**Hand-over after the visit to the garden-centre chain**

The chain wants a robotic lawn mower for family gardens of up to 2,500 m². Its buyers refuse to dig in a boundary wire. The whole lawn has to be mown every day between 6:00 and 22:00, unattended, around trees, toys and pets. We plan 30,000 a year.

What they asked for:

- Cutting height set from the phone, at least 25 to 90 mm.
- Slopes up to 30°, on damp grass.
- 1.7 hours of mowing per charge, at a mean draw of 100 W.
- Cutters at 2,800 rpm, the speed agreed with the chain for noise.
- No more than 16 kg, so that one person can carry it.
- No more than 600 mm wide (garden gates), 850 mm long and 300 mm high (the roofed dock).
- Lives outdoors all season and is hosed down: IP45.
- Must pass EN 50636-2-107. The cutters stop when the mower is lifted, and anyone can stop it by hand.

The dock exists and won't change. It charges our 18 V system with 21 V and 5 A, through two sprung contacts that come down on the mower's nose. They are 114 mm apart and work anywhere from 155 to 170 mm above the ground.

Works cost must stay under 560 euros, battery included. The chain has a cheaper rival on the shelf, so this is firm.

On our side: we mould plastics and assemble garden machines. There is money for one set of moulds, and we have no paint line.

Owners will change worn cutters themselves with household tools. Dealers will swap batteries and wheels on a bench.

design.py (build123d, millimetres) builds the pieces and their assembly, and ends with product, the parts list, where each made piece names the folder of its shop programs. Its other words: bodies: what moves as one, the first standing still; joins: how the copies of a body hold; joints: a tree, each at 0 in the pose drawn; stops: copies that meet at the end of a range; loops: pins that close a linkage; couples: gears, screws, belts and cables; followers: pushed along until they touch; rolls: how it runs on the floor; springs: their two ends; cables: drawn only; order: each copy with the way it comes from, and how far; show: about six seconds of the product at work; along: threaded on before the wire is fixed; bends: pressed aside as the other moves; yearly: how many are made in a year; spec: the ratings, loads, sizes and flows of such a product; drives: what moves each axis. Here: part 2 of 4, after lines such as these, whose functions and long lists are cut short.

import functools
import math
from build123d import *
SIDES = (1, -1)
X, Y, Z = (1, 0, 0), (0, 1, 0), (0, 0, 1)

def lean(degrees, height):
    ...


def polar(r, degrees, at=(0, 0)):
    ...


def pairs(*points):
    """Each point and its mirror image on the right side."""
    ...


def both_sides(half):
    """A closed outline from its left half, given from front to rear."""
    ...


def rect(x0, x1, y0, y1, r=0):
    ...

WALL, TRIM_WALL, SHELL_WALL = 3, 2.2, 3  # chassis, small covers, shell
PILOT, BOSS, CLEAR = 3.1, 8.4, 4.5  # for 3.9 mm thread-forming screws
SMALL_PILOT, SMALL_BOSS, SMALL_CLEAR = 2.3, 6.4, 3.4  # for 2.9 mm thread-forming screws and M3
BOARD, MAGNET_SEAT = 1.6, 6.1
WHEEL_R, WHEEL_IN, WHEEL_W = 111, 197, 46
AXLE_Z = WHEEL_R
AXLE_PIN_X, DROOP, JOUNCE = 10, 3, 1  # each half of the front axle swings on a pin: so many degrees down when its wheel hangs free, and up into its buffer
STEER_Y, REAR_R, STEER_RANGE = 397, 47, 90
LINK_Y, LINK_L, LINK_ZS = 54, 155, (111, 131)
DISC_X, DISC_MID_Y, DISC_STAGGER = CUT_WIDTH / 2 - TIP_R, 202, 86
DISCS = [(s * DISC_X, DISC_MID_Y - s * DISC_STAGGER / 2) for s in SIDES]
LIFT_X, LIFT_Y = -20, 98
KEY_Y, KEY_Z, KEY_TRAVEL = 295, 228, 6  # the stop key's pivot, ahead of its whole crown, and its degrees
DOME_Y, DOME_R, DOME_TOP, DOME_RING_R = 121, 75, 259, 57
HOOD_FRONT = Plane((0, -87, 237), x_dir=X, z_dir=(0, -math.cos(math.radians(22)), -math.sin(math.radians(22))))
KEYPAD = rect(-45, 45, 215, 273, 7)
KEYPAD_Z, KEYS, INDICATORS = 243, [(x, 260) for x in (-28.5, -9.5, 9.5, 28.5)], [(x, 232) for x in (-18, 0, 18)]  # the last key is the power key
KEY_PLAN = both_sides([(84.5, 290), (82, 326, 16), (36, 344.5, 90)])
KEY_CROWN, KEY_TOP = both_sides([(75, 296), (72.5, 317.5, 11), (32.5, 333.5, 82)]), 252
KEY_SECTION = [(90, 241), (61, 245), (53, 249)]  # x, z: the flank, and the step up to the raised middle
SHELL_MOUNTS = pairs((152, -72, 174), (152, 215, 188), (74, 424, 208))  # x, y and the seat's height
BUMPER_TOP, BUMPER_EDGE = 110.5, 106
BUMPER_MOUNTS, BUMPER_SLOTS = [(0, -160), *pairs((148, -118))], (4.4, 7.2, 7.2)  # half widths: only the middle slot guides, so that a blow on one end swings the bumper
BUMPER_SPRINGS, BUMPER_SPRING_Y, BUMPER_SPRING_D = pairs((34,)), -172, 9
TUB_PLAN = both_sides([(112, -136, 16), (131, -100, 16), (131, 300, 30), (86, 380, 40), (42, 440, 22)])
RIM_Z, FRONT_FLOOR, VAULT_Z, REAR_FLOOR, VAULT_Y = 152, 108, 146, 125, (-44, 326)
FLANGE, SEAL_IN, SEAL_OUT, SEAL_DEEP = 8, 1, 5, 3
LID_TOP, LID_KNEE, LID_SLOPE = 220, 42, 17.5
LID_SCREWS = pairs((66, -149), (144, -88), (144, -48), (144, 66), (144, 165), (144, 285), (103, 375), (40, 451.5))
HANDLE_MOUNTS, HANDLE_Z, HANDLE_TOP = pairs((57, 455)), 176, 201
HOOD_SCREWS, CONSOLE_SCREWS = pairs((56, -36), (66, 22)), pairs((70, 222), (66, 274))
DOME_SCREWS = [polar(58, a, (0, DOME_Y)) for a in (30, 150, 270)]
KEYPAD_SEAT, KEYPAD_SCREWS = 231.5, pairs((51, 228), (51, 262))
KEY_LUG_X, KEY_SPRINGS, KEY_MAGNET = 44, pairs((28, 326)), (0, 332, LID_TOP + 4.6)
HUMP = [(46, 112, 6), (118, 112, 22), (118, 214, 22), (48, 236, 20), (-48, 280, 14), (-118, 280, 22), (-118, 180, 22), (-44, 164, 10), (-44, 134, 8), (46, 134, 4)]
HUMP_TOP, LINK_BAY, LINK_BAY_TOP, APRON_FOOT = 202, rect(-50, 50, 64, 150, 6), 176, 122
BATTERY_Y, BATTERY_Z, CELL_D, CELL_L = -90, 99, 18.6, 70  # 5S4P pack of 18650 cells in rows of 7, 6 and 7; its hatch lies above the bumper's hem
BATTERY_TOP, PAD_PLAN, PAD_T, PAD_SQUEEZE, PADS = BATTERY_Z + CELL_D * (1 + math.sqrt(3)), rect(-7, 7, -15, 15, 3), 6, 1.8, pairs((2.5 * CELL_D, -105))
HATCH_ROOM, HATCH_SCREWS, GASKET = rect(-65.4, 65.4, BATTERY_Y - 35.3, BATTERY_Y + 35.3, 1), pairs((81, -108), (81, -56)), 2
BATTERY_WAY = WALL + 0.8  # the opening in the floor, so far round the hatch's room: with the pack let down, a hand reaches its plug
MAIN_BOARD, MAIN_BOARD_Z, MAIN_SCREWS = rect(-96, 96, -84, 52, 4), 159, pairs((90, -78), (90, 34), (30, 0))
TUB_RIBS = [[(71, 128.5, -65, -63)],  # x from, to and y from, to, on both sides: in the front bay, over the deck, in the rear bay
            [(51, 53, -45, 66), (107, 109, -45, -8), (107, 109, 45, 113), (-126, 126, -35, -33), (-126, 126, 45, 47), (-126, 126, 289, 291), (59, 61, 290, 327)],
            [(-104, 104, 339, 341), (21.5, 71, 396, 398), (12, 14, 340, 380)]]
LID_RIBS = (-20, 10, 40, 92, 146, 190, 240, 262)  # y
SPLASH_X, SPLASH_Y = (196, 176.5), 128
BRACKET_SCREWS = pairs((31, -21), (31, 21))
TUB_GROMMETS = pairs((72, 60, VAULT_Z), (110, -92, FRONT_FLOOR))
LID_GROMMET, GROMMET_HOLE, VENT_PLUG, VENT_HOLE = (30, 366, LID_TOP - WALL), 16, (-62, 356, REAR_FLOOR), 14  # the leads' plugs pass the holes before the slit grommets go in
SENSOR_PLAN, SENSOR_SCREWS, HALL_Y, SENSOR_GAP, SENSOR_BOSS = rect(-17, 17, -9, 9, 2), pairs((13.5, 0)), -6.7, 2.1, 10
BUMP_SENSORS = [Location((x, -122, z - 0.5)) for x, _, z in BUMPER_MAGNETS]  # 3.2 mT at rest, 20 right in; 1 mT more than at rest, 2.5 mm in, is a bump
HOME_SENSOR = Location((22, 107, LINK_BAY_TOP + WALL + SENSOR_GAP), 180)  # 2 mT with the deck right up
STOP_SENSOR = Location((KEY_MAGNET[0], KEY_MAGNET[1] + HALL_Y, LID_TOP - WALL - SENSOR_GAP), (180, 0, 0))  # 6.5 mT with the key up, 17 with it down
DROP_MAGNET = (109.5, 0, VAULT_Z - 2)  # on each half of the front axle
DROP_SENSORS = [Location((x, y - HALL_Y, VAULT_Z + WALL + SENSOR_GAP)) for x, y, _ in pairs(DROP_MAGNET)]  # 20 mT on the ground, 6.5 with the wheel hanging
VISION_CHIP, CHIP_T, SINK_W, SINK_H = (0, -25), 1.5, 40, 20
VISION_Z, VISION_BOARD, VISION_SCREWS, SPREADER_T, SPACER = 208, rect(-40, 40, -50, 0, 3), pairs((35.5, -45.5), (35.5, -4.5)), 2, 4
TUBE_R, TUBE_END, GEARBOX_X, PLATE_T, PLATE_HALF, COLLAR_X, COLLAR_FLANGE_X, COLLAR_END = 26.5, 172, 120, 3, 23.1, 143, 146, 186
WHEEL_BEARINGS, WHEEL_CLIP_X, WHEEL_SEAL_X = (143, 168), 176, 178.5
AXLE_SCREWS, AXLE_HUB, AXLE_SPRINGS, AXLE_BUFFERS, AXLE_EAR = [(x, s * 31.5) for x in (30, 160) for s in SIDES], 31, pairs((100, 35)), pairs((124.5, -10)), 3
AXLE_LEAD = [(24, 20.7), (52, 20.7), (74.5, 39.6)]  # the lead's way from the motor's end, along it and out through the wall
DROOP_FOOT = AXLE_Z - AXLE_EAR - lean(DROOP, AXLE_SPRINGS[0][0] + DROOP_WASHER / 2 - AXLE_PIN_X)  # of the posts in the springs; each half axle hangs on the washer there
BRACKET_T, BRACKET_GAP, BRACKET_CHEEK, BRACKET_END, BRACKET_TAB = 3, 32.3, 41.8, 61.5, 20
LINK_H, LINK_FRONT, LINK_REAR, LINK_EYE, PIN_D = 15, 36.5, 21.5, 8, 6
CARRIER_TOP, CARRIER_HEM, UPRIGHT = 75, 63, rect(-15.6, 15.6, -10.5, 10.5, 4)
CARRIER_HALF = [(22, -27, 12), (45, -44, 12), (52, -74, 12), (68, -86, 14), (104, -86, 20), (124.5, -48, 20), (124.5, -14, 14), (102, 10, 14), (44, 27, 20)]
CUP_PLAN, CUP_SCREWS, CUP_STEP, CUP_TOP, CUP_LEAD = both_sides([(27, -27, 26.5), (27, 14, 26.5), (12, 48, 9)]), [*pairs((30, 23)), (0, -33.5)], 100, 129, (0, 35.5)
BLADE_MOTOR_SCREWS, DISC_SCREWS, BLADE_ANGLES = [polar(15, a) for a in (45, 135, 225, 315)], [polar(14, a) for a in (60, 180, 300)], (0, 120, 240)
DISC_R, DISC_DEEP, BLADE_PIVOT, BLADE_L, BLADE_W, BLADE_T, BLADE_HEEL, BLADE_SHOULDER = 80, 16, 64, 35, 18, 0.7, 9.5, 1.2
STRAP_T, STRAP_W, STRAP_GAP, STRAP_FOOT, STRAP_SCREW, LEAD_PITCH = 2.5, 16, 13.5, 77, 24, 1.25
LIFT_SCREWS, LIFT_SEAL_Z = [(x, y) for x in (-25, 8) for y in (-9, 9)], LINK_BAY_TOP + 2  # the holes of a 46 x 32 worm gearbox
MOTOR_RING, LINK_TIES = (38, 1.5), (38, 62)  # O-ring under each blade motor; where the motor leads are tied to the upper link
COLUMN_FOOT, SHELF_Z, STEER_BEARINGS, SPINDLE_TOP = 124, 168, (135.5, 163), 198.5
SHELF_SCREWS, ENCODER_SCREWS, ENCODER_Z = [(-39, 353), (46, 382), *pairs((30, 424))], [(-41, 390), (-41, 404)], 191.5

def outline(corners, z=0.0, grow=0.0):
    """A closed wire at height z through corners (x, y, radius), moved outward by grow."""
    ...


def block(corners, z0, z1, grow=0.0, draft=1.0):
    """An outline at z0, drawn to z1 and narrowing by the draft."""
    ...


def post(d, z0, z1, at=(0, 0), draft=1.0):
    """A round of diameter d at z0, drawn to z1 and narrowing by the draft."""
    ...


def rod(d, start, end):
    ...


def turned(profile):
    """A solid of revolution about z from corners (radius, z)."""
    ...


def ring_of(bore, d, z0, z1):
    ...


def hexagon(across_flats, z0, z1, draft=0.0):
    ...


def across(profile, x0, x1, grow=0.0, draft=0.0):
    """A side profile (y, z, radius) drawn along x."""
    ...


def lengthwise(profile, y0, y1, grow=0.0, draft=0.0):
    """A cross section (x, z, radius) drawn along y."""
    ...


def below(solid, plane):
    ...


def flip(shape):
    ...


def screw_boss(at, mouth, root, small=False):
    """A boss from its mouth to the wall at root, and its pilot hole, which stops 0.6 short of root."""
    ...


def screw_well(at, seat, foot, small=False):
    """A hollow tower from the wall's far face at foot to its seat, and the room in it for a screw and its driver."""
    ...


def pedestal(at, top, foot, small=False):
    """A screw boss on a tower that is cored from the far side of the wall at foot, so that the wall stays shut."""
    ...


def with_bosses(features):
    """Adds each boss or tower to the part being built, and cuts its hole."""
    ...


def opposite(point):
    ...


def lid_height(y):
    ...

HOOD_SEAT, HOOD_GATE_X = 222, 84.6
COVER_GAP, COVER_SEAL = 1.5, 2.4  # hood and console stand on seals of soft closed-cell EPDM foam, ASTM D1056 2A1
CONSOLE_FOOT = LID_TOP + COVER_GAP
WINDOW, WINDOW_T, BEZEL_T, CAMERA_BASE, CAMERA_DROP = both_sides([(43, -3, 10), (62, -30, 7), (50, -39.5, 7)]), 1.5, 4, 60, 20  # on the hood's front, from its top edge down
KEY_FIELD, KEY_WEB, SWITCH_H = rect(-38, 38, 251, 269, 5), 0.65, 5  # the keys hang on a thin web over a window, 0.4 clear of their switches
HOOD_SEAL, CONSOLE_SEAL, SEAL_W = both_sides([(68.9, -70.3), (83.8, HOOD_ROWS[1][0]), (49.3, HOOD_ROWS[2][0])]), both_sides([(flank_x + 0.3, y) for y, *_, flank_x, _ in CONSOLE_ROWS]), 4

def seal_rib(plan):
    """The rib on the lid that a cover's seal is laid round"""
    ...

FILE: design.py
def make_keypad():
    """Smoked, translucent TPU: the lamps shine through it."""
    with BuildPart() as keypad:
        add(block(KEYPAD, KEYPAD_Z - 1.2, KEYPAD_Z, draft=0))
        add(block(KEY_FIELD, KEYPAD_Z - 1.2, KEYPAD_Z - KEY_WEB, draft=10), mode=Mode.SUBTRACT)
        add([block(rect(x - 6, x + 6, y - 5.5, y + 5.5, 2.5), KEYPAD_Z, KEYPAD_Z + 1.4, draft=25) for x, y in KEYS])
        add(block(both_sides([(34, 220, 2), (39, 225, 2), (39, 240, 2), (34, 246, 2)]), KEYPAD_Z, KEYPAD_Z + 0.5, draft=30))  # the indicator window
        add([post(4, KEYPAD_Z - KEY_WEB, KEYPAD_SEAT + BOARD + SWITCH_H + 0.4, p, 3) for p in KEYS])  # plungers
        add([post(4, KEYPAD_Z - 1, KEYPAD_SEAT + BOARD + 1.8, p, 3) for p in INDICATORS])  # light guides
    return keypad.part


KEY_HEM, KEY_BELT, KEY_PIN_D, KEY_PIN_L = LID_TOP + 5.2, 236.5, 3, 10


def key_body(sunk):
    sides = Solid.make_loft([outline(KEY_PLAN, KEY_HEM - sunk, 0.3 - sunk), outline(KEY_PLAN, KEY_BELT - 0.3 * sunk, -sunk), outline(KEY_CROWN, KEY_TOP + 1, -1.2 * sunk)], ruled=True)
    half = [Vector(x - 0.3 * sunk, 280, z - sunk) for x, z in [(KEY_SECTION[0][0], 200), *KEY_SECTION]]
    crown = Edge.make_three_point_arc(half[-1], (0, 280, KEY_TOP - sunk), opposite(half[-1]))
    section = Wire([crown, *Wire.make_polygon([*map(opposite, half[::-1]), *half], close=False).edges()])
    return sides & Solid.extrude(Face(section), (0, 80, -3))


def key_notch(side):
    """Passes the lid's lug."""
    return block(rect(side * (KEY_LUG_X - 3.6), side * (KEY_LUG_X + 2.1), 285, KEY_Y), LID_TOP, KEY_Z + 6.2)


def make_stop_key():
    room = key_body(TRIM_WALL / 2).fuse(block(rect(-60, 60, 280, 338), 210, KEY_HEM + 1, draft=0))
    with BuildPart() as key:
        add(key_body(0))
        add(key_body(TRIM_WALL), mode=Mode.SUBTRACT)
        for s in SIDES:  # lugs, whose heels stand on the lid while the key is up
            add(block(rect(s * (KEY_LUG_X + 4) - 1.6, s * (KEY_LUG_X + 4) + 1.6, KEY_Y - 5.9, KEY_Y + 5.5), 250, LID_TOP, draft=0.6) & room)
            add(key_notch(s), mode=Mode.SUBTRACT)
        add(across([(KEY_Y - 3.5, LID_TOP), (310, KEY_HEM - 0.5), (310, 215), (KEY_Y - 3.5, 215)], -60, 60), mode=Mode.SUBTRACT)
        add(rod(KEY_PIN_D + 0.3, (-90, KEY_Y, KEY_Z), (90, KEY_Y, KEY_Z)), mode=Mode.SUBTRACT)
        add([post(4.2, 248.4, 240, p, 3) for p in KEY_SPRINGS] + [block(rect(x - 4, x + 4, y - 1, y + 1), 248.2, 244) for x, y in KEY_SPRINGS])  # spring seats
        *at, face = KEY_MAGNET
        with_bosses([(post(9.4, face, 252, at, -0.6) & room, post(MAGNET_SEAT, face, face + 3, at, 0).fuse(post(5.2, face + 2, 245.5, at, 0.6)))])
    return key.part


HANDLE_PLAN = both_sides([(38, 462, 8), (47, 446, 6), (66, 446, 6), (66, 468, 8), (26, 476.5, 70)])  # bowed, with 22 mm for the fingers between it and the lid


def handle_body(sunk):
    return Solid.make_loft([outline(HANDLE_PLAN, z, grow) for z, grow in ((HANDLE_Z - sunk, 0.5 - sunk), (HANDLE_TOP - 4 - 0.4 * sunk, -sunk), (HANDLE_TOP - sunk, -3.5 - 0.4 * sunk))], ruled=True)


def make_handle():
    with BuildPart() as handle:
        add(handle_body(0))
        add(handle_body(WALL), mode=Mode.SUBTRACT)
        add([block(rect(x - 1, x + 1, 440, 480), HANDLE_TOP, HANDLE_Z + 1, draft=0.6) & handle_body(WALL / 2) for x in [HANDLE_MOUNTS[0][0] * k / 3 for k in range(-3, 4)]])
        with_bosses([screw_boss(p, HANDLE_Z, HANDLE_TOP - WALL + 0.4) for p in HANDLE_MOUNTS])
    return handle.part


# ---------------------------------------------------------------- front wheel, about z, with z = 0 at its inner face
TYRE_R, RIM_R, COVER_R, SPOKES, SPIKES = 101.5, 98.3, 95.2, 5, 15
TREAD_BORE, LUG_H = 96.1, 1.4  # the tyre's bore as moulded: it is stretched on over the rim's lugs
WEB_Z, HUB_Z, HUB_HEX, SHAFT_D, SHAFT_FLATS = 24, 1, 19, 12, 10  # the web's outer face, and the hub's inner end
COVER_HUB_Z, COVER_KNEE_Z, COVER_APEX, CAP_D, COVER_WALL = 34, 41, 72, 22, 2.6
COVER_SCREWS = [polar(81, 360 / SPOKES * (k + 0.5)) for k in range(SPOKES)]
SPOKE_WINDOW = [(18, 0), (18, 2.2), (42, 8.5), (62, 5), (62, 0)]  # half of each, along the spoke
SPOKE_MOUTH = [(14.5, 0), (14.5, 5.5), (58, 19), (90, 10), (90, 0)]
WHEEL_TURNS, SPIKE_TURN = (-20, 16), 2  # where the first spoke points, left and right, and the first spike from there


def flats(d, across_flats, z0, z1):
    return post(d, z0, z1, draft=0) & block(rect(-d, d, -across_flats / 2, across_flats / 2), z0, z1, draft=0)


def gem(foot, inset):
    plan = [(x + inward, y) for (x, y), inward in zip(SPOKE_WINDOW[1:4], (2.4 * inset, 0, -inset))]
    level = lambda z, less, short: Wire.make_polygon([(x - short * (x - plan[1][0]), s * max(y * (1 - less) - inset * y / 6, 0.5 - less / 4), z) for s in SIDES for x, y in plan[::s]])
    return Solid.make_loft([level(foot, 0.06, 0.015), level(WEB_Z + 6 - 0.9 * inset, 0.11, 0.025), level(WEB_Z + 10 - 1.5 * inset, 0.68, 0.25)], ruled=True)


def rim_lugs(r):
    """The lugs that drive the tyre and keep it on, each under a saddle of the tread."""
    halves = [block(rect(r - 1, r + LUG_H, -3, 3), WHEEL_W / 2, WHEEL_W / 2 + s * 5, draft=2) for s in SIDES]
    return [Rot(0, 0, SPIKE_TURN + 360 / SPIKES * (k + 0.5)) * halves[0].fuse(halves[1]) for k in range(SPIKES)]


def make_wheel_core():
    foot = RIM_R - lean(0.6, WHEEL_W / 2)
    with BuildPart() as core:
        add(turned([(foot, 0), (RIM_R, WHEEL_W / 2), (foot, WHEEL_W), (COVER_R + 0.5, WHEEL_W), (COVER_R + 0.2, WEB_Z), (0, WEB_Z), (0, HUB_Z), (13.3, HUB_Z), (13.6, WEB_Z - WALL), (COVER_R - 0.4, WEB_Z - WALL), (foot - 2.4, 0)]))
        add(rim_lugs(RIM_R))
        with PolarLocations(0, 2 * SPOKES, start_angle=180 / SPOKES / 2):
            add(block(rect(12, COVER_R + 0.8, -1.1, 1.1), WEB_Z - 1, 3, draft=0.8))
        with PolarLocations(0, SPOKES):  # these show through the cover's spokes
            add(gem(WEB_Z - 0.5, 0))
            add(gem(WEB_Z - WALL - 0.5, 1.8), mode=Mode.SUBTRACT)
        add([hexagon(HUB_HEX + 0.02, WEB_Z - WALL, HUB_Z - 1, -0.55), post(SHAFT_D + 0.1, HUB_Z, WHEEL_W, draft=0)], mode=Mode.SUBTRACT)
        add([post(SMALL_CLEAR, 20, 40, p, 0) for p in COVER_SCREWS], mode=Mode.SUBTRACT)
    return core.part


def wheel_hub_bore(z0, z1):
    return flats(SHAFT_D + 0.03, SHAFT_FLATS + 0.14, z0, z1)


def make_wheel_hub():
    """Takes the torque from the shaft's flats into the core's hexagon; the wheel screw clamps the core's web against it"""
    with BuildPart() as hub:
        add(hexagon(HUB_HEX, HUB_Z, WEB_Z - WALL))
        add(wheel_hub_bore(HUB_Z, WEB_Z), mode=Mode.SUBTRACT)
    return hub.part


def spike(turn, z, long=0.0, high=WHEEL_R - TYRE_R, wide=5.0):
    off = (turn + 45) % 90 - 45  # from the way that its segment of the mould is drawn
    heel = max(wide, 2.2 + lean(abs(off) + 0.5, high + 1))  # longer on the side away from the segment
    foot = rect(*sorted((-math.copysign(wide, off), math.copysign(heel, off))), -long - 4.8, long + 4.8, 3.5)
    levels = [outline(foot), outline(rect(-2.2, 2.2, -long - 2.1, long + 2.1, 1), high + 0.97)]
    return Rot(0, 0, turn) * (Plane((TYRE_R - 1, 0, z), x_dir=Y, z_dir=X) * Solid.make_loft(levels, ruled=True))


def make_tread():
    middle, turns = WHEEL_W / 2, [SPIKE_TURN + 180 / SPIKES * k for k in range(2 * SPIKES)]
    with BuildPart() as tread:
        add(turned([(TREAD_BORE, 2), (RIM_R - lean(0.6, WHEEL_W / 2), 0), (TYRE_R - 0.8, 0), (TYRE_R - 0.3, 0.8), (TYRE_R + 0.2, middle), (TYRE_R - 0.2, WHEEL_W - 0.7), (TYRE_R - 0.8, WHEEL_W), (RIM_R - lean(0.6, WHEEL_W / 2), WHEEL_W), (TREAD_BORE + lean(0.6, WHEEL_W), WHEEL_W - 2)]))
        add(rim_lugs(TREAD_BORE + lean(0.6, WHEEL_W / 2)), mode=Mode.SUBTRACT)
        add([spike(turn, z) for turn in turns[::2] for z in (5.8, WHEEL_W - 5.8)] + [spike(turn, middle + s * 7.5) for turn in turns[1::2] for s in SIDES])
        add([spike(turn, middle, 2.5, 3.5, 4) for turn in turns[1::2]])  # the saddle between each pair
    return tread.part


def cover_facets():
    """One half of a spoke's sector: the hub, the dish, the flat rim, and the walls of the sunken spoke."""
    half, far = 180 / SPOKES, COVER_R + 25
    window = [(*p, WEB_Z + 4.4) for p in SPOKE_WINDOW]
    mouth = [(*p, z) for p, z in zip(SPOKE_MOUTH, (COVER_HUB_Z, COVER_HUB_Z, COVER_KNEE_Z, WHEEL_W, WHEEL_W))]
    root, apex = (*polar(16, half), COVER_HUB_Z), (*polar(COVER_APEX, half), WHEEL_W)
    walls = [facet for a, b, c, d in zip(window, window[1:], mouth[1:], mouth) for facet in ((a, b, d), (b, c, d))]
    return [[(0, 0, COVER_HUB_Z), *mouth[:2], root], (mouth[1], mouth[2], root), (root, mouth[2], apex), (mouth[2], mouth[3], apex), [apex, *mouth[3:], (far, 0, WHEEL_W), (*polar(far, half), WHEEL_W)], *walls]


def cover_sheet(top, bottom):
    """The cover's faceted form between two heights over its outer face."""
    with BuildPart() as sector:
        add([Solid.extrude(Face(Wire.make_polygon([(x, y, z + top) for x, y, z in facet])), (0, 0, bottom - top)) for facet in cover_facets()])
        mirror(about=Plane.XZ)
    with BuildPart() as sheet:
        with PolarLocations(0, SPOKES):
            add(sector.part)
    return sheet.part


def make_wheel_cover():
    with BuildPart() as cover:
        add(cover_sheet(0, -COVER_WALL))
        add(post(2 * COVER_R, 20, WHEEL_W + 1, draft=0), mode=Mode.INTERSECT)
        Hole(CAP_D / 2)
        with_bosses([screw_boss(p, WEB_Z, WHEEL_W - COVER_WALL + 0.4, small=True) for p in COVER_SCREWS])
    return cover.part


def make_hub_cap():
    bore = CAP_D / 2
    with BuildPart() as cap:
        add(turned([(0, 1.6), (8.6, 1.6), (9.1, 1.2), (9.6, 1.6), (11.5, 1.6), (13.15, 0.9), (13.2, 0), (bore, 0), (bore, -COVER_WALL), (bore + 0.5, -COVER_WALL - 0.4), (bore - 0.4, -5), (bore - 1.3, -5), (bore - 1.5, 0), (0, 0)]))  # its bead snaps in behind the cover
    return cap.part


# ---------------------------------------------------------------- sealed chassis
def vault(grow):
    """The room under the tub: over the axle, the deck and the rear wheel."""
    front, rear = VAULT_Y[0] - grow, VAULT_Y[1] + grow
    return across([(front - 1.5, 90), (front, VAULT_Z + grow), (rear, VAULT_Z + grow), (rear + 0.8, REAR_FLOOR + grow), (500, REAR_FLOOR + grow), (500, 90)], -200, 200)


def humps(grow, foot):
    """The well that the deck and its links rise into."""
    return block(HUMP, foot, HUMP_TOP + grow, grow, 1.5).fuse(block(LINK_BAY, foot, LINK_BAY_TOP + grow, grow, 1.5))


def sensor_bosses(place, gap=SENSOR_GAP):
    """Two blind bosses behind a sensor board; where it lies close to a wall, they stand out of the wall's far face."""
    boss = lambda p: post(SMALL_BOSS, 0, -gap - 1, p, -0.7).fuse(post(SMALL_BOSS + 0.4, -gap - 0.5, -SENSOR_BOSS, p, 3))
    return [(place * boss(p), place * post(SMALL_PILOT, 0, 1.5 - SENSOR_BOSS, p, 0)) for p in SENSOR_SCREWS]


def web(at, z0, z1, t):
    """A rib from a point outside the chassis to its wall, drawn from z0 to z1."""
    root = outline(TUB_PLAN, 0, -2).closest_points(Vertex(at[0], at[1], 0))[0] - Vector(at[0], at[1])
    return Location((at[0], at[1], 0), math.degrees(math.atan2(root.Y, root.X))) * block(rect(0, root.length, -t / 2, t / 2), z0, z1, draft=0.6)


def ear(at, z0, z1, d=15):
    """A flat lug from the flange out to a point."""
    edge = outline(TUB_PLAN, 0, FLANGE - 1.5)
    root = edge.closest_points(Vertex(at[0], at[1], 0))[0]
    way = Vector(at[0], at[1]) - root
    return Location((at[0], at[1], 0), math.degrees(math.atan2(way.Y, way.X))) * block([(-way.length, -d / 2 - 2), (d / 2, -d / 2, d / 2 - 1), (d / 2, d / 2, d / 2 - 1), (-way.length, d / 2 + 2)], z0, z1)


def make_tub():
    floor, deck, rear = FRONT_FLOOR + WALL, VAULT_Z + WALL, REAR_FLOOR + WALL
    with BuildPart() as tub:
        add([block(TUB_PLAN, RIM_Z, FRONT_FLOOR, draft=1.5), block(TUB_PLAN, RIM_Z, VAULT_Z, FLANGE)])
        add([ear(p, RIM_Z, RIM_Z - 3) for p in LID_SCREWS + BUMPER_MOUNTS])
        add(block(TUB_PLAN, RIM_Z + 1, floor, -WALL, 1.5).cut(vault(WALL)), mode=Mode.SUBTRACT)
        add(vault(0), mode=Mode.SUBTRACT)
        add(humps(WALL, VAULT_Z + 1))
        add(humps(0, VAULT_Z - 1), mode=Mode.SUBTRACT)
        add([block(rect(s * 129.8 - 1.3, s * 129.8 + 1.3, 72, 290), VAULT_Z + 0.5, APRON_FOOT) for s in SIDES])
        for runs, foot, high in zip(TUB_RIBS, (floor, deck, rear), (16, 5, 11)):
            add([block(rib, foot - 0.5, foot + high) for x0, x1, y0, y1 in runs for rib in {tuple(rect(*sorted((s * x0, s * x1)), y0, y1)) for s in SIDES}])
        add(block(rect(-31, 83, 332, 374), rear + 5, VAULT_Z, draft=0), mode=Mode.SUBTRACT)  # room for the steering motor
        for s in SIDES:  # these close the wheel arches toward the deck
            add([block(rect(s * 129, s * SPLASH_X[0], SPLASH_Y - 1.4, SPLASH_Y + 1.4), VAULT_Z + 4, APRON_FOOT - 4, draft=0.6), block([(s * 137, 70), (s * 186, 104, 10), (s * (SPLASH_X[0] - 6), SPLASH_Y + 1.6), (s * 137, SPLASH_Y + 1.6)], RIM_Z, RIM_Z - 3)])
        for (x, y), half in zip(BUMPER_MOUNTS, BUMPER_SLOTS):  # a post with a web to the wall, and fins that bear on the bumper
            add(web((x, y), RIM_Z - 1, BUMPER_TOP + 0.4, 2.6))
            add([block(rect(x - half - 3.5, x + half + 3.5, y - 1.3, y + 1.3), RIM_Z - 1, BUMPER_TOP + 0.3, draft=0.6), post(8.2, BUMPER_TOP - WALL - 0.3, RIM_Z - 1, (x, y), -0.8)])
            add([post(PILOT, 100, 122, (x, y), 0), post(5, RIM_Z, 121, (x, y), 0.8)], mode=Mode.SUBTRACT)
        add([block(rect(x + s * 6.2 - 1.2, x + s * 6.2 + 1.2, -139.5, -134.5), VAULT_Z + 1, BUMPER_TOP + 1.5, draft=0.6) for x, in BUMPER_SPRINGS for s in SIDES])
        add([web((x, BUMPER_SPRING_Y + 8), RIM_Z, BUMPER_TOP + BUMPER_SPRING_D + 0.6, 2.6) for x, in BUMPER_SPRINGS])  # these keep the springs in their troughs
        add(block(TUB_PLAN, RIM_Z, RIM_Z - SEAL_DEEP, SEAL_OUT).cut(block(TUB_PLAN, RIM_Z, RIM_Z - SEAL_DEEP, SEAL_IN, -1)), mode=Mode.SUBTRACT)
        with_bosses([(post(8.2, DROOP_FOOT, VAULT_Z + 0.5, p, -1), Compound([post(PILOT, DROOP_FOOT, DROOP_FOOT + 13.5, p, 0), post(5, deck, DROOP_FOOT + 15.7, p, 0.8)])) for p in AXLE_SPRINGS])
        # Blind bosses for screws from below: battery hatch, pivot bracket and lift strap
        for points, face, tall in ((HATCH_SCREWS, FRONT_FLOOR, 12), (BRACKET_SCREWS, VAULT_Z, 12.2), ([(LIFT_X, LIFT_Y + s * STRAP_SCREW) for s in SIDES], LINK_BAY_TOP, 13)):
            with_bosses([(post(BOSS, face + tall, face + 1, p, -0.7), post(PILOT, face, face + tall - 1.6, p, 0)) for p in points])
        with_bosses([pedestal(p, MAIN_BOARD_Z, FRONT_FLOOR, True) if p[1] < VAULT_Y[0] else screw_boss(p, MAIN_BOARD_Z, deck - 0.2, True) for p in MAIN_SCREWS])
        with_bosses([pedestal(p, SHELF_Z, REAR_FLOOR) for p in SHELF_SCREWS])
        with_bosses([boss for place in (HOME_SENSOR, *DROP_SENSORS) for boss in sensor_bosses(place)] + [boss for place in BUMP_SENSORS for boss in sensor_bosses(place, place.position.Z - floor)])
        with_bosses([(post(44.5, rear - 0.5, rear + 4, (0, STEER_Y)), post(39.7, rear, rear + 5, (0, STEER_Y), -1).fuse(post(36.2, 120, rear + 1, (0, STEER_Y), 0)))])
        add([post(CLEAR, 140, 160, p, 0) for p in LID_SCREWS] + [post(d, z - 1, z + 4, (x, y), 0) for d, places in ((GROMMET_HOLE, TUB_GROMMETS), (VENT_HOLE, [VENT_PLUG])) for x, y, z in places], mode=Mode.SUBTRACT)
        gland = [(0, 170), (5.75, 170), (5.75, LIFT_SEAL_Z - 1), (6.7, LIFT_SEAL_Z - 1), (6.7, 185), (0, 185)]  # passes the lead screw, and holds the O-ring on its head
        with_bosses([(post(16.4, LINK_BAY_TOP + 1, LINK_BAY_TOP - 1.2, (LIFT_X, LIFT_Y), 5), Pos(LIFT_X, LIFT_Y) * turned(gland))])
        add([post(SMALL_CLEAR, 170, 185, (LIFT_X + x, LIFT_Y + y), 0) for x, y in LIFT_SCREWS] + [block(HATCH_ROOM, FRONT_FLOOR - 1, floor + 1, BATTERY_WAY, 0)], mode=Mode.SUBTRACT)
    return tub.part


def make_chassis_seal():
    with BuildPart() as seal:
        add(block(TUB_PLAN, RIM_Z - SEAL_DEEP, RIM_Z - 0.1, SEAL_OUT, 15))
        add(block(TUB_PLAN, RIM_Z - SEAL_DEEP, RIM_Z - 0.1, SEAL_IN, -15), mode=Mode.SUBTRACT)
    return seal.part


def lid_body(sunk):
    slope = math.radians(LID_SLOPE)
    facets = [Plane((0, 0, LID_TOP)), Plane((0, LID_KNEE, LID_TOP), z_dir=(0, -math.sin(slope), math.cos(slope))), Plane((0, 385, LID_TOP), z_dir=(0, 0.36, 1))]
    facets += [plane for s in SIDES for plane in (Plane((s * 102, 0, LID_TOP), z_dir=(s * 0.5, 0, 1)), Plane((s * 131, LID_KNEE, 193), z_dir=(s * 0.58, -0.24, 1)))]
    return functools.reduce(below, [plane.offset(-sunk) for plane in facets], block(TUB_PLAN, RIM_Z - sunk, 230, -sunk, 1.5))


SINK_PLAN = rect(-SINK_W / 2, SINK_W / 2, -SINK_W / 2, SINK_W / 2, 0.5)


def make_lid():
    under = LID_TOP - WALL
    wells = [screw_well(p, HOOD_SEAT, lid_height(p[1]) - 7, True) for p in HOOD_SCREWS] + [screw_well(p, LID_TOP + 7, under - 0.5, True) for p in DOME_SCREWS]
    with BuildPart() as lid:
        add([lid_body(0), block(TUB_PLAN, RIM_Z, RIM_Z + WALL, FLANGE), *[tower for tower, _ in wells]])
        add([ear(p, RIM_Z, RIM_Z + WALL) for p in LID_SCREWS] + [ear(p, RIM_Z, RIM_Z + WALL, 21) for p in SHELL_MOUNTS + HANDLE_MOUNTS])
        add([web((x, y), RIM_Z + 1, (RIM_Z + z) / 2, 2.6) for x, y, z in SHELL_MOUNTS] + [web(p, RIM_Z + 1, HANDLE_Z - 4, 2.6) for p in HANDLE_MOUNTS])
        add(lid_body(WALL), mode=Mode.SUBTRACT)
        add([seal_rib(HOOD_SEAL), seal_rib(CONSOLE_SEAL)])
        add([room for _, room in wells], mode=Mode.SUBTRACT)
        add([block(rect(x - a, x + a, y - b, y + b), BATTERY_TOP + PAD_T - PAD_SQUEEZE, 185, draft=-0.6) & lid_body(WALL / 2) for x, y in PADS for a, b in ((0.9, 14), (6, 0.9))])  # these hold the pack down
        gusset = lambda s, y, z, reach, t: outline(rect(s * 129, s * reach, y - t, y + t), z)
        add([Solid.make_loft([gusset(s, y, RIM_Z + 1, 138, 1.2), gusset(s, y, min(176 + y / 4, 200), 130.8, 0.7)], ruled=True) for y in LID_RIBS for s in SIDES])
        add([block(rect(s * 128.6, s * SPLASH_X[1], SPLASH_Y - 1.5, SPLASH_Y + 1.5), RIM_Z, 187, draft=0.6) for s in SIDES])  # the upper part of the wheel arches' rear walls
        middle = (SEAL_IN + SEAL_OUT) / 2
        add(block(TUB_PLAN, RIM_Z, RIM_Z - 0.8, middle + 0.8, 10).cut(block(TUB_PLAN, RIM_Z, RIM_Z - 0.8, middle - 0.8, -10)))  # the tongue that squeezes the seal
        with_bosses([(post(BOSS, RIM_Z + 11, RIM_Z + 1, p, -0.7), post(PILOT, RIM_Z, RIM_Z + 12, p, 0)) for p in LID_SCREWS])
        with_bosses([screw_well((x, y), z, RIM_Z) for x, y, z in SHELL_MOUNTS] + [screw_well(p, HANDLE_Z, RIM_Z) for p in HANDLE_MOUNTS])
        with_bosses([(post(SMALL_BOSS, VISION_Z, lid_height(y) - 1.5, (x, y), -0.7).fuse(post(SMALL_BOSS, lid_height(y) - 7, lid_height(y) - 1.4, (x, y), -0.7)), post(SMALL_PILOT, 170, 220, (x, y), 0)) for x, y in VISION_SCREWS])
        with_bosses(sensor_bosses(STOP_SENSOR))
        add(Pos(0, DOME_Y) * turned([(68, LID_TOP - 0.5), (70.25, LID_TOP - 0.5), (70.1, LID_TOP + 5), (68.2, LID_TOP + 5)]))  # carries the dome's O-ring
        add([block(rect(s * (KEY_LUG_X - 3), s * (KEY_LUG_X + 1.6), KEY_Y - 4.5, KEY_Y + 5.5), LID_TOP - 0.5, KEY_Z + 5, draft=0.6) for s in SIDES])
        add(rod(KEY_PIN_D - 0.03, (-60, KEY_Y, KEY_Z), (60, KEY_Y, KEY_Z)), mode=Mode.SUBTRACT)
        add([post(4.2, LID_TOP - 0.5, LID_TOP + 3.5, p, 3) for p in KEY_SPRINGS] + [post(7.4, LID_TOP - 0.5, CONSOLE_FOOT, p, 3) for p in CONSOLE_SCREWS])
        add([post(SMALL_CLEAR, 210, 225, p, 0) for p in CONSOLE_SCREWS] + [post(GROMMET_HOLE, 210, 225, LID_GROMMET[:2], 0)], mode=Mode.SUBTRACT)
        add([post(16, 200, 225, (0, 16), 0), post(16, 210, 225, (0, DOME_Y + 56), 0), post(16, 210, 225, (0, 208), 0)], mode=Mode.SUBTRACT)  # cable ways under hood, dome and console
        add(Pos(*VISION_CHIP) * block(SINK_PLAN, 180, 215, 3, 0), mode=Mode.SUBTRACT)  # the heat sink hangs through into the shaded chassis
    return lid.part


HATCH_FLANGE = rect(-89, 89, BATTERY_Y - 44.5, BATTERY_Y + 44.5, 8)


def make_hatch():
    top = FRONT_FLOOR - GASKET
    with BuildPart() as hatch:
        add([block(HATCH_ROOM, top, BATTERY_Z - WALL, WALL + 0.1), block(HATCH_ROOM, top, top + 16, WALL + 0.1), block(HATCH_FLANGE, top, top - WALL)])  # its collar locates the pack
        add([post(9, top, FRONT_FLOOR, p) for p in HATCH_SCREWS])  # these set the gasket's squeeze
        add(block(HATCH_ROOM, BATTERY_Z, top + 17, draft=-1), mode=Mode.SUBTRACT)
        add([post(CLEAR, 90, 110, p, 0) for p in HATCH_SCREWS], mode=Mode.SUBTRACT)
    return hatch.part


HATCH_FOAM = 3  # squeezed to GASKET


def make_hatch_gasket():
    with BuildPart() as gasket:
        add(block(HATCH_FLANGE, 0, HATCH_FOAM, -0.5, 0))
        add(block(HATCH_ROOM, 0, HATCH_FOAM, BATTERY_WAY, 0), mode=Mode.SUBTRACT)
        with Locations(*HATCH_SCREWS):
            Hole(4.5)
    return gasket.part


BATTERY_H = BATTERY_TOP - BATTERY_Z


def make_battery_pad():
    with BuildPart() as pad:
        add(block(PAD_PLAN, 0, PAD_T, draft=0))
    return pad.part


def flange(reach, t, r, width, profile, angle=90):
    """A flange of sheet t thick, bent up by angle from the edge x = reach of a base whose underside is z = 0. profile: its outline (distance past the bend, y, radius)."""
    bend = Solid.revolve(Face(Wire.make_polygon([(reach, width[0], 0), (reach, width[1], 0), (reach, width[1], t), (reach, width[0], t)])), angle, Axis((reach, 0, t + r), (0, -1, 0)))
    return bend.fuse((Pos(reach, 0) * block(profile, 0, t, draft=0)).rotate(Axis((reach, 0, t + r), (0, -1, 0)), angle))


CAMERA_TILT, CAMERA_BACK = 22, 18
SPREADER_BEND = 90 - CAMERA_TILT
SPREADER_FACE = HOOD_FRONT.from_local_coords((0, -CAMERA_DROP, -CAMERA_BACK))  # the middle of the camera's back
SPREADER_RISE = (SPREADER_FACE.Z - VISION_Z - 2 * SPREADER_T * (1 - math.sin(math.radians(CAMERA_TILT)))) / math.cos(math.radians(CAMERA_TILT))
SPREADER_REACH = -SPREADER_FACE.Y - SPREADER_RISE * math.sin(math.radians(CAMERA_TILT)) - 2 * SPREADER_T * math.cos(math.radians(CAMERA_TILT))
SPREADER_BASE, SPREADER_TAB, CAMERA_SCREW_X = [(-2, -42, 3), (SPREADER_REACH, -42), (SPREADER_REACH, 42), (-2, 42, 3)], [(0, -42), (SPREADER_RISE + 6, -42, 3), (SPREADER_RISE + 6, 42, 3), (0, 42)], 16


def make_camera_bracket():
    """Carries the camera and spreads the vision processor's heat; its x points forward."""
    with BuildPart() as bracket:
        add([block(SPREADER_BASE, 0, SPREADER_T, draft=0), flange(SPREADER_REACH, SPREADER_T, SPREADER_T, (-42, 42), SPREADER_TAB, SPREADER_BEND)])
        add([post(SMALL_CLEAR, -1, 3, (-y, x), 0) for x, y in VISION_SCREWS], mode=Mode.SUBTRACT)
        add([post(SMALL_CLEAR, -1, 3, (SPREADER_REACH + SPREADER_RISE, s * CAMERA_SCREW_X), 0).rotate(Axis((SPREADER_REACH, 0, 2 * SPREADER_T), (0, -1, 0)), SPREADER_BEND) for s in SIDES], mode=Mode.SUBTRACT)
    return bracket.part

# ---------------------------------------------------------------- front axle
def lead_way(side, d=5.4, beyond=0.2):
    """The slanted hole for the motor's lead, behind or ahead of the axle."""
    a, b = (Vector(x, side * y, 0) for x, y in AXLE_LEAD[1:])
    return rod(d, a - (b - a) * 0.35, b + (b - a) * beyond)


def axle_half():
    """Half of one wheel's housing, over z = 0, about the axle. It is alike ahead and behind, and so serves both sides."""
    inner, box, ears = TUBE_R - 3, GEARBOX_X - 2.8, [(AXLE_SPRINGS[0][0], s * AXLE_SPRINGS[0][1]) for s in SIDES]
    span = lambda a, b, y, r=0: rect(a, b, -y, y, r)
    eyes = lambda d, inward, out: [rod(d, (AXLE_PIN_X, s * inward, 0), (AXLE_PIN_X, s * out, 0)) for s in SIDES]
    bay = [(0, 4.1), (inner, 4.7), (inner, 28.5), (18.1, 28.7), (18.1, 31), (inner, 31.2), (inner, 98), (21.15, 98.1), (21.15, 100.4), (inner, 100.5), (inner, box), (21.15, box + 0.1), (21.15, GEARBOX_X + 1), (21.7, GEARBOX_X + 1), (21.7, 130), (17.4, 130), (17.4, 160), (17.15, 160), (17.15, TUBE_END + 1), (0, TUBE_END + 1)]
    with BuildPart() as half:
        add(Rot(0, 90, 0) * turned([(0, 1.8), (TUBE_R, 2.5), (TUBE_R, box + 1), (0, box + 1)]))
        add([block(span(box, TUBE_END, TUBE_R + 0.3), 0, TUBE_R + 0.01, draft=0.7), block(span(23, 167, 36.5, 5), 0, AXLE_EAR), *[post(16, 0, AXLE_EAR, p) for p in ears]])
        add(Rot(0, 90, 0) * turned(bay), mode=Mode.SUBTRACT)
        add(eyes(17, 23, AXLE_HUB) + [block(rect(3.5, AXLE_PIN_X + 8.5, s * 21.5, s * 23.6), 0, 10, draft=-0.6) for s in SIDES])
        add([block(span(x - 0.25, x + PLATE_T + 0.25, PLATE_HALF + 0.4), 0, PLATE_HALF + 0.1, draft=0.55) for x in (GEARBOX_X, COLLAR_FLANGE_X)], mode=Mode.SUBTRACT)
        add([block(span(a, b, PLATE_HALF + 0.7), 0, PLATE_HALF + 0.4, draft=0.7) for a, b in ((GEARBOX_X + 5.4, COLLAR_FLANGE_X - 2.4), (COLLAR_FLANGE_X + 5.4, TUBE_END - 2.6))], mode=Mode.SUBTRACT)
        add([block(span(27.5, 32.2, inner + 0.3), 0, 2.7), *map(lead_way, SIDES)], mode=Mode.SUBTRACT)  # the lead passes a notch in the rib; the spare hole ahead drains
        add(eyes(12, 20, 40) + [post(9.6, -1, AXLE_EAR + 1, p, 0) for p in ears], mode=Mode.SUBTRACT)
        split(bisect_by=Plane.XY)
    return half.part


def make_upper_axle_housing():
    *at, top = DROP_MAGNET
    with BuildPart() as upper:
        add(axle_half())
        add([block(rect(x - 1.1, x + 1.1, min(y, y * 0.78), max(y, y * 0.78)), 2, 10) for x, y in AXLE_SCREWS])
        with_bosses([(post(7.8, 11, 1, p, -0.7), post(PILOT, 0, 12, p, 0)) for p in AXLE_SCREWS])
        with_bosses([(post(12, top - AXLE_Z, TUBE_R - 2, at, -1), post(8.1, top - AXLE_Z, top - AXLE_Z - 3, at, 0).fuse(post(6.4, top - AXLE_Z - 2, TUBE_R, at)))])
    return upper.part


def make_lower_axle_housing():
    with BuildPart() as lower:
        add(axle_half().mirror(Plane.XY))
        add([post(CLEAR, -5, 1, p, 0) for p in AXLE_SCREWS], mode=Mode.SUBTRACT)
    return lower.part


PLATE_BORE = 22.2  # on the gearbox's pilot
PLATE_PLAN, GEARBOX_SCREWS = rect(-PLATE_HALF, PLATE_HALF, -PLATE_HALF, PLATE_HALF, 4), [polar(17.5, a) for a in (45, 135, 225, 315)]


def make_motor_plate():
    with BuildPart() as plate:
        add(block(PLATE_PLAN, 0, PLATE_T, draft=0))
        Hole(PLATE_BORE / 2)
        with Locations(*GEARBOX_SCREWS):
            Hole(CLEAR / 2)
    return plate.part


COLLAR_SEAT, COLLAR_SHOULDERS = 27.98, (WHEEL_BEARINGS[0] + 8, WHEEL_BEARINGS[1] - 0.3)  # N7 for bearings 6001


def make_bearing_collar():
    """Its z is the axle's x."""
    (inner, outer), seat = COLLAR_SHOULDERS, COLLAR_SEAT / 2
    with BuildPart() as collar:
        add(turned([(14.4, COLLAR_X), (17.25, COLLAR_X), (17.35, COLLAR_FLANGE_X + 1), (16.9, COLLAR_END), (15.4, COLLAR_END), (15, COLLAR_END - 0.5), (14.9, WHEEL_SEAL_X), (14.4, WHEEL_SEAL_X), (seat, outer + 7), (seat, outer), (13, outer), (12.7, inner), (seat, inner), (seat, inner - 7)]))
        add(block(PLATE_PLAN, COLLAR_FLANGE_X, COLLAR_FLANGE_X + PLATE_T, draft=0).cut(post(32, 140, 160, draft=0)))
    return collar.part


SHAFT_HEAD, SHAFT_PIN_X, SHAFT_FLAT_X, SHAFT_END = (124, 142), 133, WHEEL_IN + HUB_Z, WHEEL_IN + WEB_Z - 0.5
SHAFT_RELIEF = 11.96  # outside the seats, so that the bearings pass the seal's track freely
WHEEL_SHAFT = [(8.5, SHAFT_HEAD[0]), (9, SHAFT_HEAD[0] + 0.5), (9, SHAFT_HEAD[1]), (7.5, SHAFT_HEAD[1]), (7.5, COLLAR_X), (6, COLLAR_X), (6, WHEEL_CLIP_X), (5.75, WHEEL_CLIP_X), (5.75, WHEEL_CLIP_X + 1.1), (SHAFT_RELIEF / 2, WHEEL_CLIP_X + 1.1), (SHAFT_RELIEF / 2, SHAFT_END - 0.8), (5.2, SHAFT_END)]


def drilled(d, mouth, depth, at=(0, 0)):
    """A drilled hole along z with its point; depth is signed."""
    return Pos(*at) * turned([(0, mouth), (d / 2, mouth), (d / 2, mouth + depth), (0, mouth + depth + math.copysign(d * 0.18, depth))])


def make_wheel_shaft():
    """Its z is the axle's x."""
    with BuildPart() as shaft:
        add(turned([(0, SHAFT_HEAD[0]), *WHEEL_SHAFT, (0, SHAFT_END)]))
        add([drilled(8, SHAFT_HEAD[0], 16), drilled(6, SHAFT_END, -17), drilled(5, SHAFT_END, -20)], mode=Mode.SUBTRACT)
        add([block(rect(-9, 9, s * SHAFT_FLATS / 2, s * 9), SHAFT_FLAT_X, SHAFT_END + 1, draft=0) for s in SIDES], mode=Mode.SUBTRACT)
        add(rod(3, (0, -10, SHAFT_PIN_X), (0, 10, SHAFT_PIN_X)), mode=Mode.SUBTRACT)
    return shaft.part


BRACKET_REACH, CHEEK_REACH = BRACKET_GAP - BRACKET_T, BRACKET_CHEEK - BRACKET_T
BRACKET_DROP = VAULT_Z - 2 * BRACKET_T  # height at which the bends end
BRACKET_BASE = both_sides([(BRACKET_TAB, -BRACKET_REACH), (BRACKET_TAB, -28), (CHEEK_REACH - 2, -28, 3), (CHEEK_REACH - 2, 40), (CHEEK_REACH, 40), (CHEEK_REACH, BRACKET_END), (BRACKET_TAB + 4, BRACKET_END, 3), (BRACKET_TAB + 4, 27), (BRACKET_TAB, 27), (BRACKET_TAB, BRACKET_REACH)])
AXLE_TAB = [(0, -BRACKET_TAB), (BRACKET_DROP - AXLE_Z + 11, -BRACKET_TAB, 10), (BRACKET_DROP - AXLE_Z + 11, BRACKET_TAB, 10), (0, BRACKET_TAB)]
CHEEK = [(0, 40), (BRACKET_DROP - LINK_ZS[0] + 7.5, 45, 5), (BRACKET_DROP - LINK_ZS[0] + 7.5, BRACKET_END, 5), (0, BRACKET_END)]


def make_pivot_bracket():
    """Drawn with its flanges up: it hangs under the tub."""
    t = BRACKET_T
    with BuildPart() as bracket:
        cheek = flange(CHEEK_REACH, t, t, (40, BRACKET_END), CHEEK)
        add([block(BRACKET_BASE, 0, t, draft=0), cheek, flip(cheek), *[Rot(0, 0, s * 90) * flange(BRACKET_REACH, t, t, (-BRACKET_TAB, BRACKET_TAB), AXLE_TAB) for s in SIDES]])
        add([post(CLEAR, -1, t + 1, p, 0) for p in BRACKET_SCREWS], mode=Mode.SUBTRACT)
        add([rod(10.1, (x, -40, VAULT_Z - AXLE_Z), (x, 40, VAULT_Z - AXLE_Z)) for x, in pairs((AXLE_PIN_X,))] + [rod(PIN_D, (-50, LINK_Y, VAULT_Z - z), (50, LINK_Y, VAULT_Z - z)) for z in LINK_ZS], mode=Mode.SUBTRACT)
    return bracket.part


# Pins with a groove for an E-clip at each end: diameter, half the span between the clips, groove, its width
AXLE_PIN, FRONT_PIN, REAR_PIN = (9.95, BRACKET_GAP + BRACKET_T + 0.1, 8, 1.05), (PIN_D - 0.02, BRACKET_CHEEK + BRACKET_T + 0.1, 5, 0.75), (PIN_D - 0.02, LINK_REAR + LINK_EYE / 2 + 0.2, 5, 0.75)


def pin_profile(d, span, groove, width):
    end = [(d / 2, span), (groove / 2, span), (groove / 2, span + width), (d / 2, span + width), (d / 2, span + width + 1.5), (d / 2 - 0.5, span + width + 2)]
    return [*[(r, -z) for r, z in end[::-1]], *end]


def grooved_pin(sizes):
    profile = pin_profile(*sizes)
    with BuildPart() as pin:
        add(turned([(0, profile[0][1]), *profile, (0, profile[-1][1])]))
    return pin.part


def make_axle_pin():
    return grooved_pin(AXLE_PIN)


def make_front_link_pin():
    return grooved_pin(FRONT_PIN)


def make_rear_link_pin():
    return grooved_pin(REAR_PIN)


# ---------------------------------------------------------------- deck and lift
LINK_MAGNET, LINK_SLOT, LINK_RIB = (22, 74.5), rect(29, 59, -2.1, 2.1, 2), 2 * LIFT_X + LINK_FRONT  # the yoke hangs midway between this rib and the right rail
LINK_BRACE = [(2, 13), (LINK_FRONT, sum(LINK_TIES) / 2), (2, 80), (-24, 108), (0, 136), (24, 108), (-16, 80)]  # a zigzag rib against twist keeps the deck level on its off-centre yoke


def make_link():
    """About its front pivot; the upper and the lower link are alike."""
    front, rear, rail, brace, top = LINK_FRONT, LINK_REAR, 1.7, 1.6, LINK_H / 2
    with BuildPart() as link:
        add(block(both_sides([(front + rail, 0), (front + rail, 72, 40), (rear + rail, 116, 40), (rear + rail, LINK_L)]), 0, top))
        windows = [rect(rail - front, front - rail, -5, 11.2), rect(rail - rear, rear - rail, 137.6, LINK_L + 5)]
        windows += [[(rail - front, 14.4, 3), (LINK_RIB - rail, 14.4, 3), (LINK_RIB - rail, 78.4, 3), (rail - front + 2.8, 78.4, 2), (rail - front, 66)], [(LINK_RIB + rail, 14.4, 3), (front - rail, 14.4, 3), (front - rail, 66), (front - rail - 2.8, 78.4, 2), (LINK_RIB + rail, 78.4, 3)]]
        add([block(w, 0, top + 1, draft=-1) for w in windows], mode=Mode.SUBTRACT)
        add(block(both_sides([(31.2, 81.6, 2), (rear - rail, 115.5, 40), (rear - rail, 134.4, 2)]), 1.3, top + 1, draft=-1), mode=Mode.SUBTRACT)
        add([Plane(start, x_dir=Vector(end) - Vector(start), z_dir=Z) * block(rect(0, math.dist(start, end), -brace, brace), 0, top) for start, end in zip(LINK_BRACE, LINK_BRACE[1:])])
        fillet([edge for edge in link.edges(Select.NEW) if abs(edge.tangent_at(0.5).Z) > 0.9], 0.8)
        add(post(9.6, 0, top, LINK_MAGNET))
        mirror(about=Plane.XY)
        eyes = [(s * x, y) for x, y in ((front, 0), (rear, LINK_L)) for s in SIDES]
        add([rod(LINK_H, (x - LINK_EYE / 2, y, 0), (x + LINK_EYE / 2, y, 0)) for x, y in eyes])
        add([rod(8, (x - 5, y, 0), (x + 5, y, 0)) for x, y in eyes] + [post(MAGNET_SEAT, top, top - 3, LINK_MAGNET, 0), post(4.6, -top - 1, top, LINK_MAGNET, 0), across(LINK_SLOT, -50, LINK_RIB + 4)], mode=Mode.SUBTRACT)
    return link.part


UPRIGHT_Y, UPRIGHT_HOLE = LINK_Y + LINK_L - DISC_MID_Y, PIN_D - 0.1  # the rear pins are pressed in
MOTOR_PLACES = [Location((x, y - DISC_MID_Y, 0), 90 - s * 90) for (x, y), s in zip(DISCS, SIDES)]  # on the carrier


def make_carrier():
    """About the point midway between the discs."""
    plan, under = CARRIER_HALF + [(-x, -y, r) for x, y, r in CARRIER_HALF], CARRIER_TOP - WALL
    top = LINK_ZS[1] + 8
    with BuildPart() as carrier:
        add([block(plan, CARRIER_HEM, CARRIER_TOP, draft=1.5), Pos(0, UPRIGHT_Y) * block(UPRIGHT, top, under, draft=-0.6)])
        add([block(plan, CARRIER_HEM - 1, under, -WALL, 1.5), Pos(0, UPRIGHT_Y) * block(UPRIGHT, top - WALL, under - 1, -3, -0.6)], mode=Mode.SUBTRACT)
        for place in MOTOR_PLACES:
            add(place * turned([(22, under + 1), (24.4, under + 1), (24.2, CARRIER_HEM), (22.2, CARRIER_HEM)]))  # labyrinth ring round the hub
            add(place * block(rect(-72, -23.5, -1.1, 1.1), under + 1, CARRIER_HEM + 1).rotate(Axis.Z, -21))
            with_bosses([(place * post(7.8, CARRIER_HEM, under + 1, p, -0.7), place * post(PILOT, 60, 80, p, 0)) for p in CUP_SCREWS])
            add(place * ring_of(MOTOR_RING[0] - 0.5, MOTOR_RING[0] + 3.5, CARRIER_TOP - 1.15, 80), mode=Mode.SUBTRACT)
            add([place * post(20.1, 70, 80, draft=0)] + [place * post(CLEAR, 70, 80, p, 0) for p in BLADE_MOTOR_SCREWS], mode=Mode.SUBTRACT)
        add([rod(UPRIGHT_HOLE, (-30, UPRIGHT_Y, z), (30, UPRIGHT_Y, z)) for z in LINK_ZS], mode=Mode.SUBTRACT)
    return carrier.part


CUP_FOOT, CUP_GASKET = CARRIER_TOP + 1.6, COVER_SEAL  # its gasket is cut from the same foam as the covers' seals


def make_motor_cup():
    with BuildPart() as cup:
        add([block(CUP_PLAN, CUP_FOOT, CUP_STEP), post(50.6, CUP_STEP - 1, CUP_TOP), block(CUP_PLAN, CUP_FOOT, CUP_FOOT + WALL, 2)])
        add([post(14, CUP_FOOT, CUP_FOOT + WALL, p) for p in CUP_SCREWS] + [post(8, CUP_FOOT + 1, CARRIER_TOP, p) for p in CUP_SCREWS])
        add([block(CUP_PLAN, CUP_FOOT - 1, CUP_STEP - WALL, -2.4), post(45.9, CUP_STEP - 4, CUP_TOP - 2.4)], mode=Mode.SUBTRACT)
        add([post(CLEAR, 70, 85, p, 0) for p in CUP_SCREWS] + [post(GROMMET_HOLE, 90, 105, CUP_LEAD, 0)], mode=Mode.SUBTRACT)
    return cup.part


def make_cup_gasket():
    with BuildPart() as gasket:
        add(block(CUP_PLAN, 0, CUP_GASKET, 1.4, 0))
        add(block(CUP_PLAN, 0, CUP_GASKET, -2.4, 0), mode=Mode.SUBTRACT)
    return gasket.part


DISC_HUB = [(6.5, 12), (7, 12.5), (7, DISC_DEEP), (18.5, DISC_DEEP), (18.5, 24), (8, 24), (8, 28.5), (7.5, 29)]  # heights over the blades
HUB_BORE, HUB_SET_Z = 8, 20
INSERT_HOLE, INSERT_L = 5.6, 8  # for a headed M4 heat-set insert, 6.3 over its knurl, set from above


def make_disc_hub():
    with BuildPart() as hub:
        add(turned([(HUB_BORE / 2, 12), *DISC_HUB, (HUB_BORE / 2 + 0.4, 29), (HUB_BORE / 2, 28.6)]))
        add([post(4, 10, 30, p, 0) for p in DISC_SCREWS] + [rod(4, (0, 0, HUB_SET_Z), (20, 0, HUB_SET_Z))], mode=Mode.SUBTRACT)
    return hub.part


def make_disc():
    """Its z = 0 is the plane of the cut."""
    with BuildPart() as disc:
        add(turned([(7.1, DISC_DEEP), (23, DISC_DEEP), (27, 13.4), (56, 6.6), (DISC_R - 1.5, 5.2), (DISC_R, 1.8), (DISC_R - 2, 1.8), (DISC_R - 2.8, 2.8), (55.5, 4), (26, 11), (22, DISC_DEEP - WALL), (7.1, DISC_DEEP - WALL)]))
        with PolarLocations(BLADE_PIVOT, len(BLADE_ANGLES)):
            add([post(11.6, 5, BLADE_SHOULDER, draft=3), post(11.6, 5, BLADE_SHOULDER + INSERT_L, draft=3)])
            add(post(INSERT_HOLE, 0, 12, draft=0), mode=Mode.SUBTRACT)
        with PolarLocations(0, len(BLADE_ANGLES), start_angle=14):  # guard ribs ahead of each blade
            add([Solid.revolve(Face(Wire.make_polygon([(r - 1, 0, 4.6), (r + 1, 0, 4.6), (r + 0.6, 0, 1.8), (r - 0.6, 0, 1.8)])), 24, Axis.Z) for r in (62, 69)])
        add([post(CLEAR, 10, 20, p, 0) for p in DISC_SCREWS], mode=Mode.SUBTRACT)
    return disc.part


BLADE_PLAN, BLADE_HOLE, BLADE_BEVEL = rect(-BLADE_HEEL, BLADE_L - BLADE_HEEL, -BLADE_W / 2, BLADE_W / 2, 0.8), 5.8, 20


def make_blade():
    with BuildPart() as blade:
        add(block(BLADE_PLAN, 0, BLADE_T, draft=0))
        Hole(BLADE_HOLE / 2)
        for s in SIDES:
            split(bisect_by=Plane((0, s * BLADE_W / 2, 0.05), z_dir=(0, s * math.sin(math.radians(BLADE_BEVEL)), math.cos(math.radians(BLADE_BEVEL)))), keep=Keep.BOTTOM)
    return blade.part


INSERT_LEAD = 1.4  # the insert's plain mouth takes the run-out of the screw's thread
BLADE_SCREW = [(0, -2.4), (3.6, -2.4), (4.5, -1.7), (4.5, 0), (2.75, 0), (2.75, BLADE_SHOULDER), (2, BLADE_SHOULDER), (2, 7.2), (0, 7.2)]


def make_blade_screw():
    with BuildPart() as screw:
        add(turned(BLADE_SCREW))
        add(block(rect(-5, 5, -0.6, 0.6), -3, -1.2, draft=0), mode=Mode.SUBTRACT)
    return screw.part


STRAP_LEG = LINK_BAY_TOP - STRAP_FOOT - 4 * STRAP_T  # the straight part of a leg
STRAP_END = STRAP_SCREW + 5


def make_lift_strap():
    """The lead screw stands in its foot, and its legs keep the nut from turning."""
    t, tall = STRAP_T, LINK_BAY_TOP - STRAP_FOOT
    section = both_sides([(STRAP_GAP + t, 0, 2 * t), (STRAP_GAP + t, tall - t, t), (STRAP_END, tall - t), (STRAP_END, tall), (STRAP_GAP, tall, 2 * t), (STRAP_GAP, t, t)])
    with BuildPart() as strap:
        add(lengthwise(section, -STRAP_W / 2, STRAP_W / 2))
        add([post(8, -1, t + 1, draft=0)] + [post(CLEAR, tall - t - 1, tall + 1, (s * STRAP_SCREW, 0), 0) for s in SIDES], mode=Mode.SUBTRACT)
    return strap.part


LEAD_FOOT = STRAP_FOOT + STRAP_T + 1  # on the flange of its bush
LEAD_THREAD, LEAD_HEAD, LEAD_SET_Z = (LEAD_FOOT + 0.8, 130), (158, LINK_BAY_TOP + WALL - 0.2), 169.5
LEAD_HEAD_R, LEAD_BORE = 5.5, 14.5
LEAD_SCREW = [(2.5, LEAD_FOOT - 5), (2.97, LEAD_FOOT - 4.5), (2.97, LEAD_FOOT), (3.45, LEAD_FOOT), (4, LEAD_THREAD[0]), (4, LEAD_HEAD[0]), (LEAD_HEAD_R, LEAD_HEAD[0]), (LEAD_HEAD_R, LEAD_HEAD[1] - 0.3), (LEAD_HEAD_R - 0.3, LEAD_HEAD[1])]


def make_lead_screw():
    with BuildPart() as screw:
        add(turned([(0, LEAD_SCREW[0][1]), *LEAD_SCREW, (0, LEAD_HEAD[1])]))
        add([drilled(6, LEAD_HEAD[1], -LEAD_BORE), rod(3, (0, 0, LEAD_SET_Z), (7, 0, LEAD_SET_Z))], mode=Mode.SUBTRACT)
    return screw.part


YOKE_H, YOKE_ARM, YOKE_PIN, YOKE_PIN_D, NUT_H = 12, 14.3, 18.5, 4, 16
NUT_TOP, FLOAT = LINK_ZS[0] - YOKE_H / 2, 18


def make_lift_nut():
    """Its z = 0 is the top, on which the yoke lies; its pads run between the strap's legs."""
    with BuildPart() as nut:
        add(post(13.6, -NUT_H, 0, draft=0.6))
        add([block(rect(-1.5, 1.5, -12, 12), -NUT_H, -2, draft=0.6)] + [block(rect(-8, 8, s * (STRAP_GAP - 1.6) - 1.4, s * (STRAP_GAP - 1.6) + 1.4), -NUT_H, -2, draft=0.6) for s in SIDES])
        add(post(8, -NUT_H - 1, 1, draft=0), mode=Mode.SUBTRACT)
    return nut.part


def make_lift_yoke():
    """Its pins run in the lower link's slots; it slides up the lead screw, off the nut, when the deck meets a bump."""
    with BuildPart() as yoke:
        add([post(14, 0, YOKE_H / 2), block(rect(-YOKE_ARM, YOKE_ARM, -2.05, 2.05), 0, YOKE_H / 2 - 1, draft=3)])
        add(post(8.7, 0, YOKE_H / 2, draft=-0.6), mode=Mode.SUBTRACT)  # wide enough for grit to fall through
        mirror(about=Plane.XY)
        add([rod(YOKE_PIN_D, (s * (YOKE_ARM - 1), 0, 0), (s * YOKE_PIN, 0, 0)) for s in SIDES])
    return yoke.part
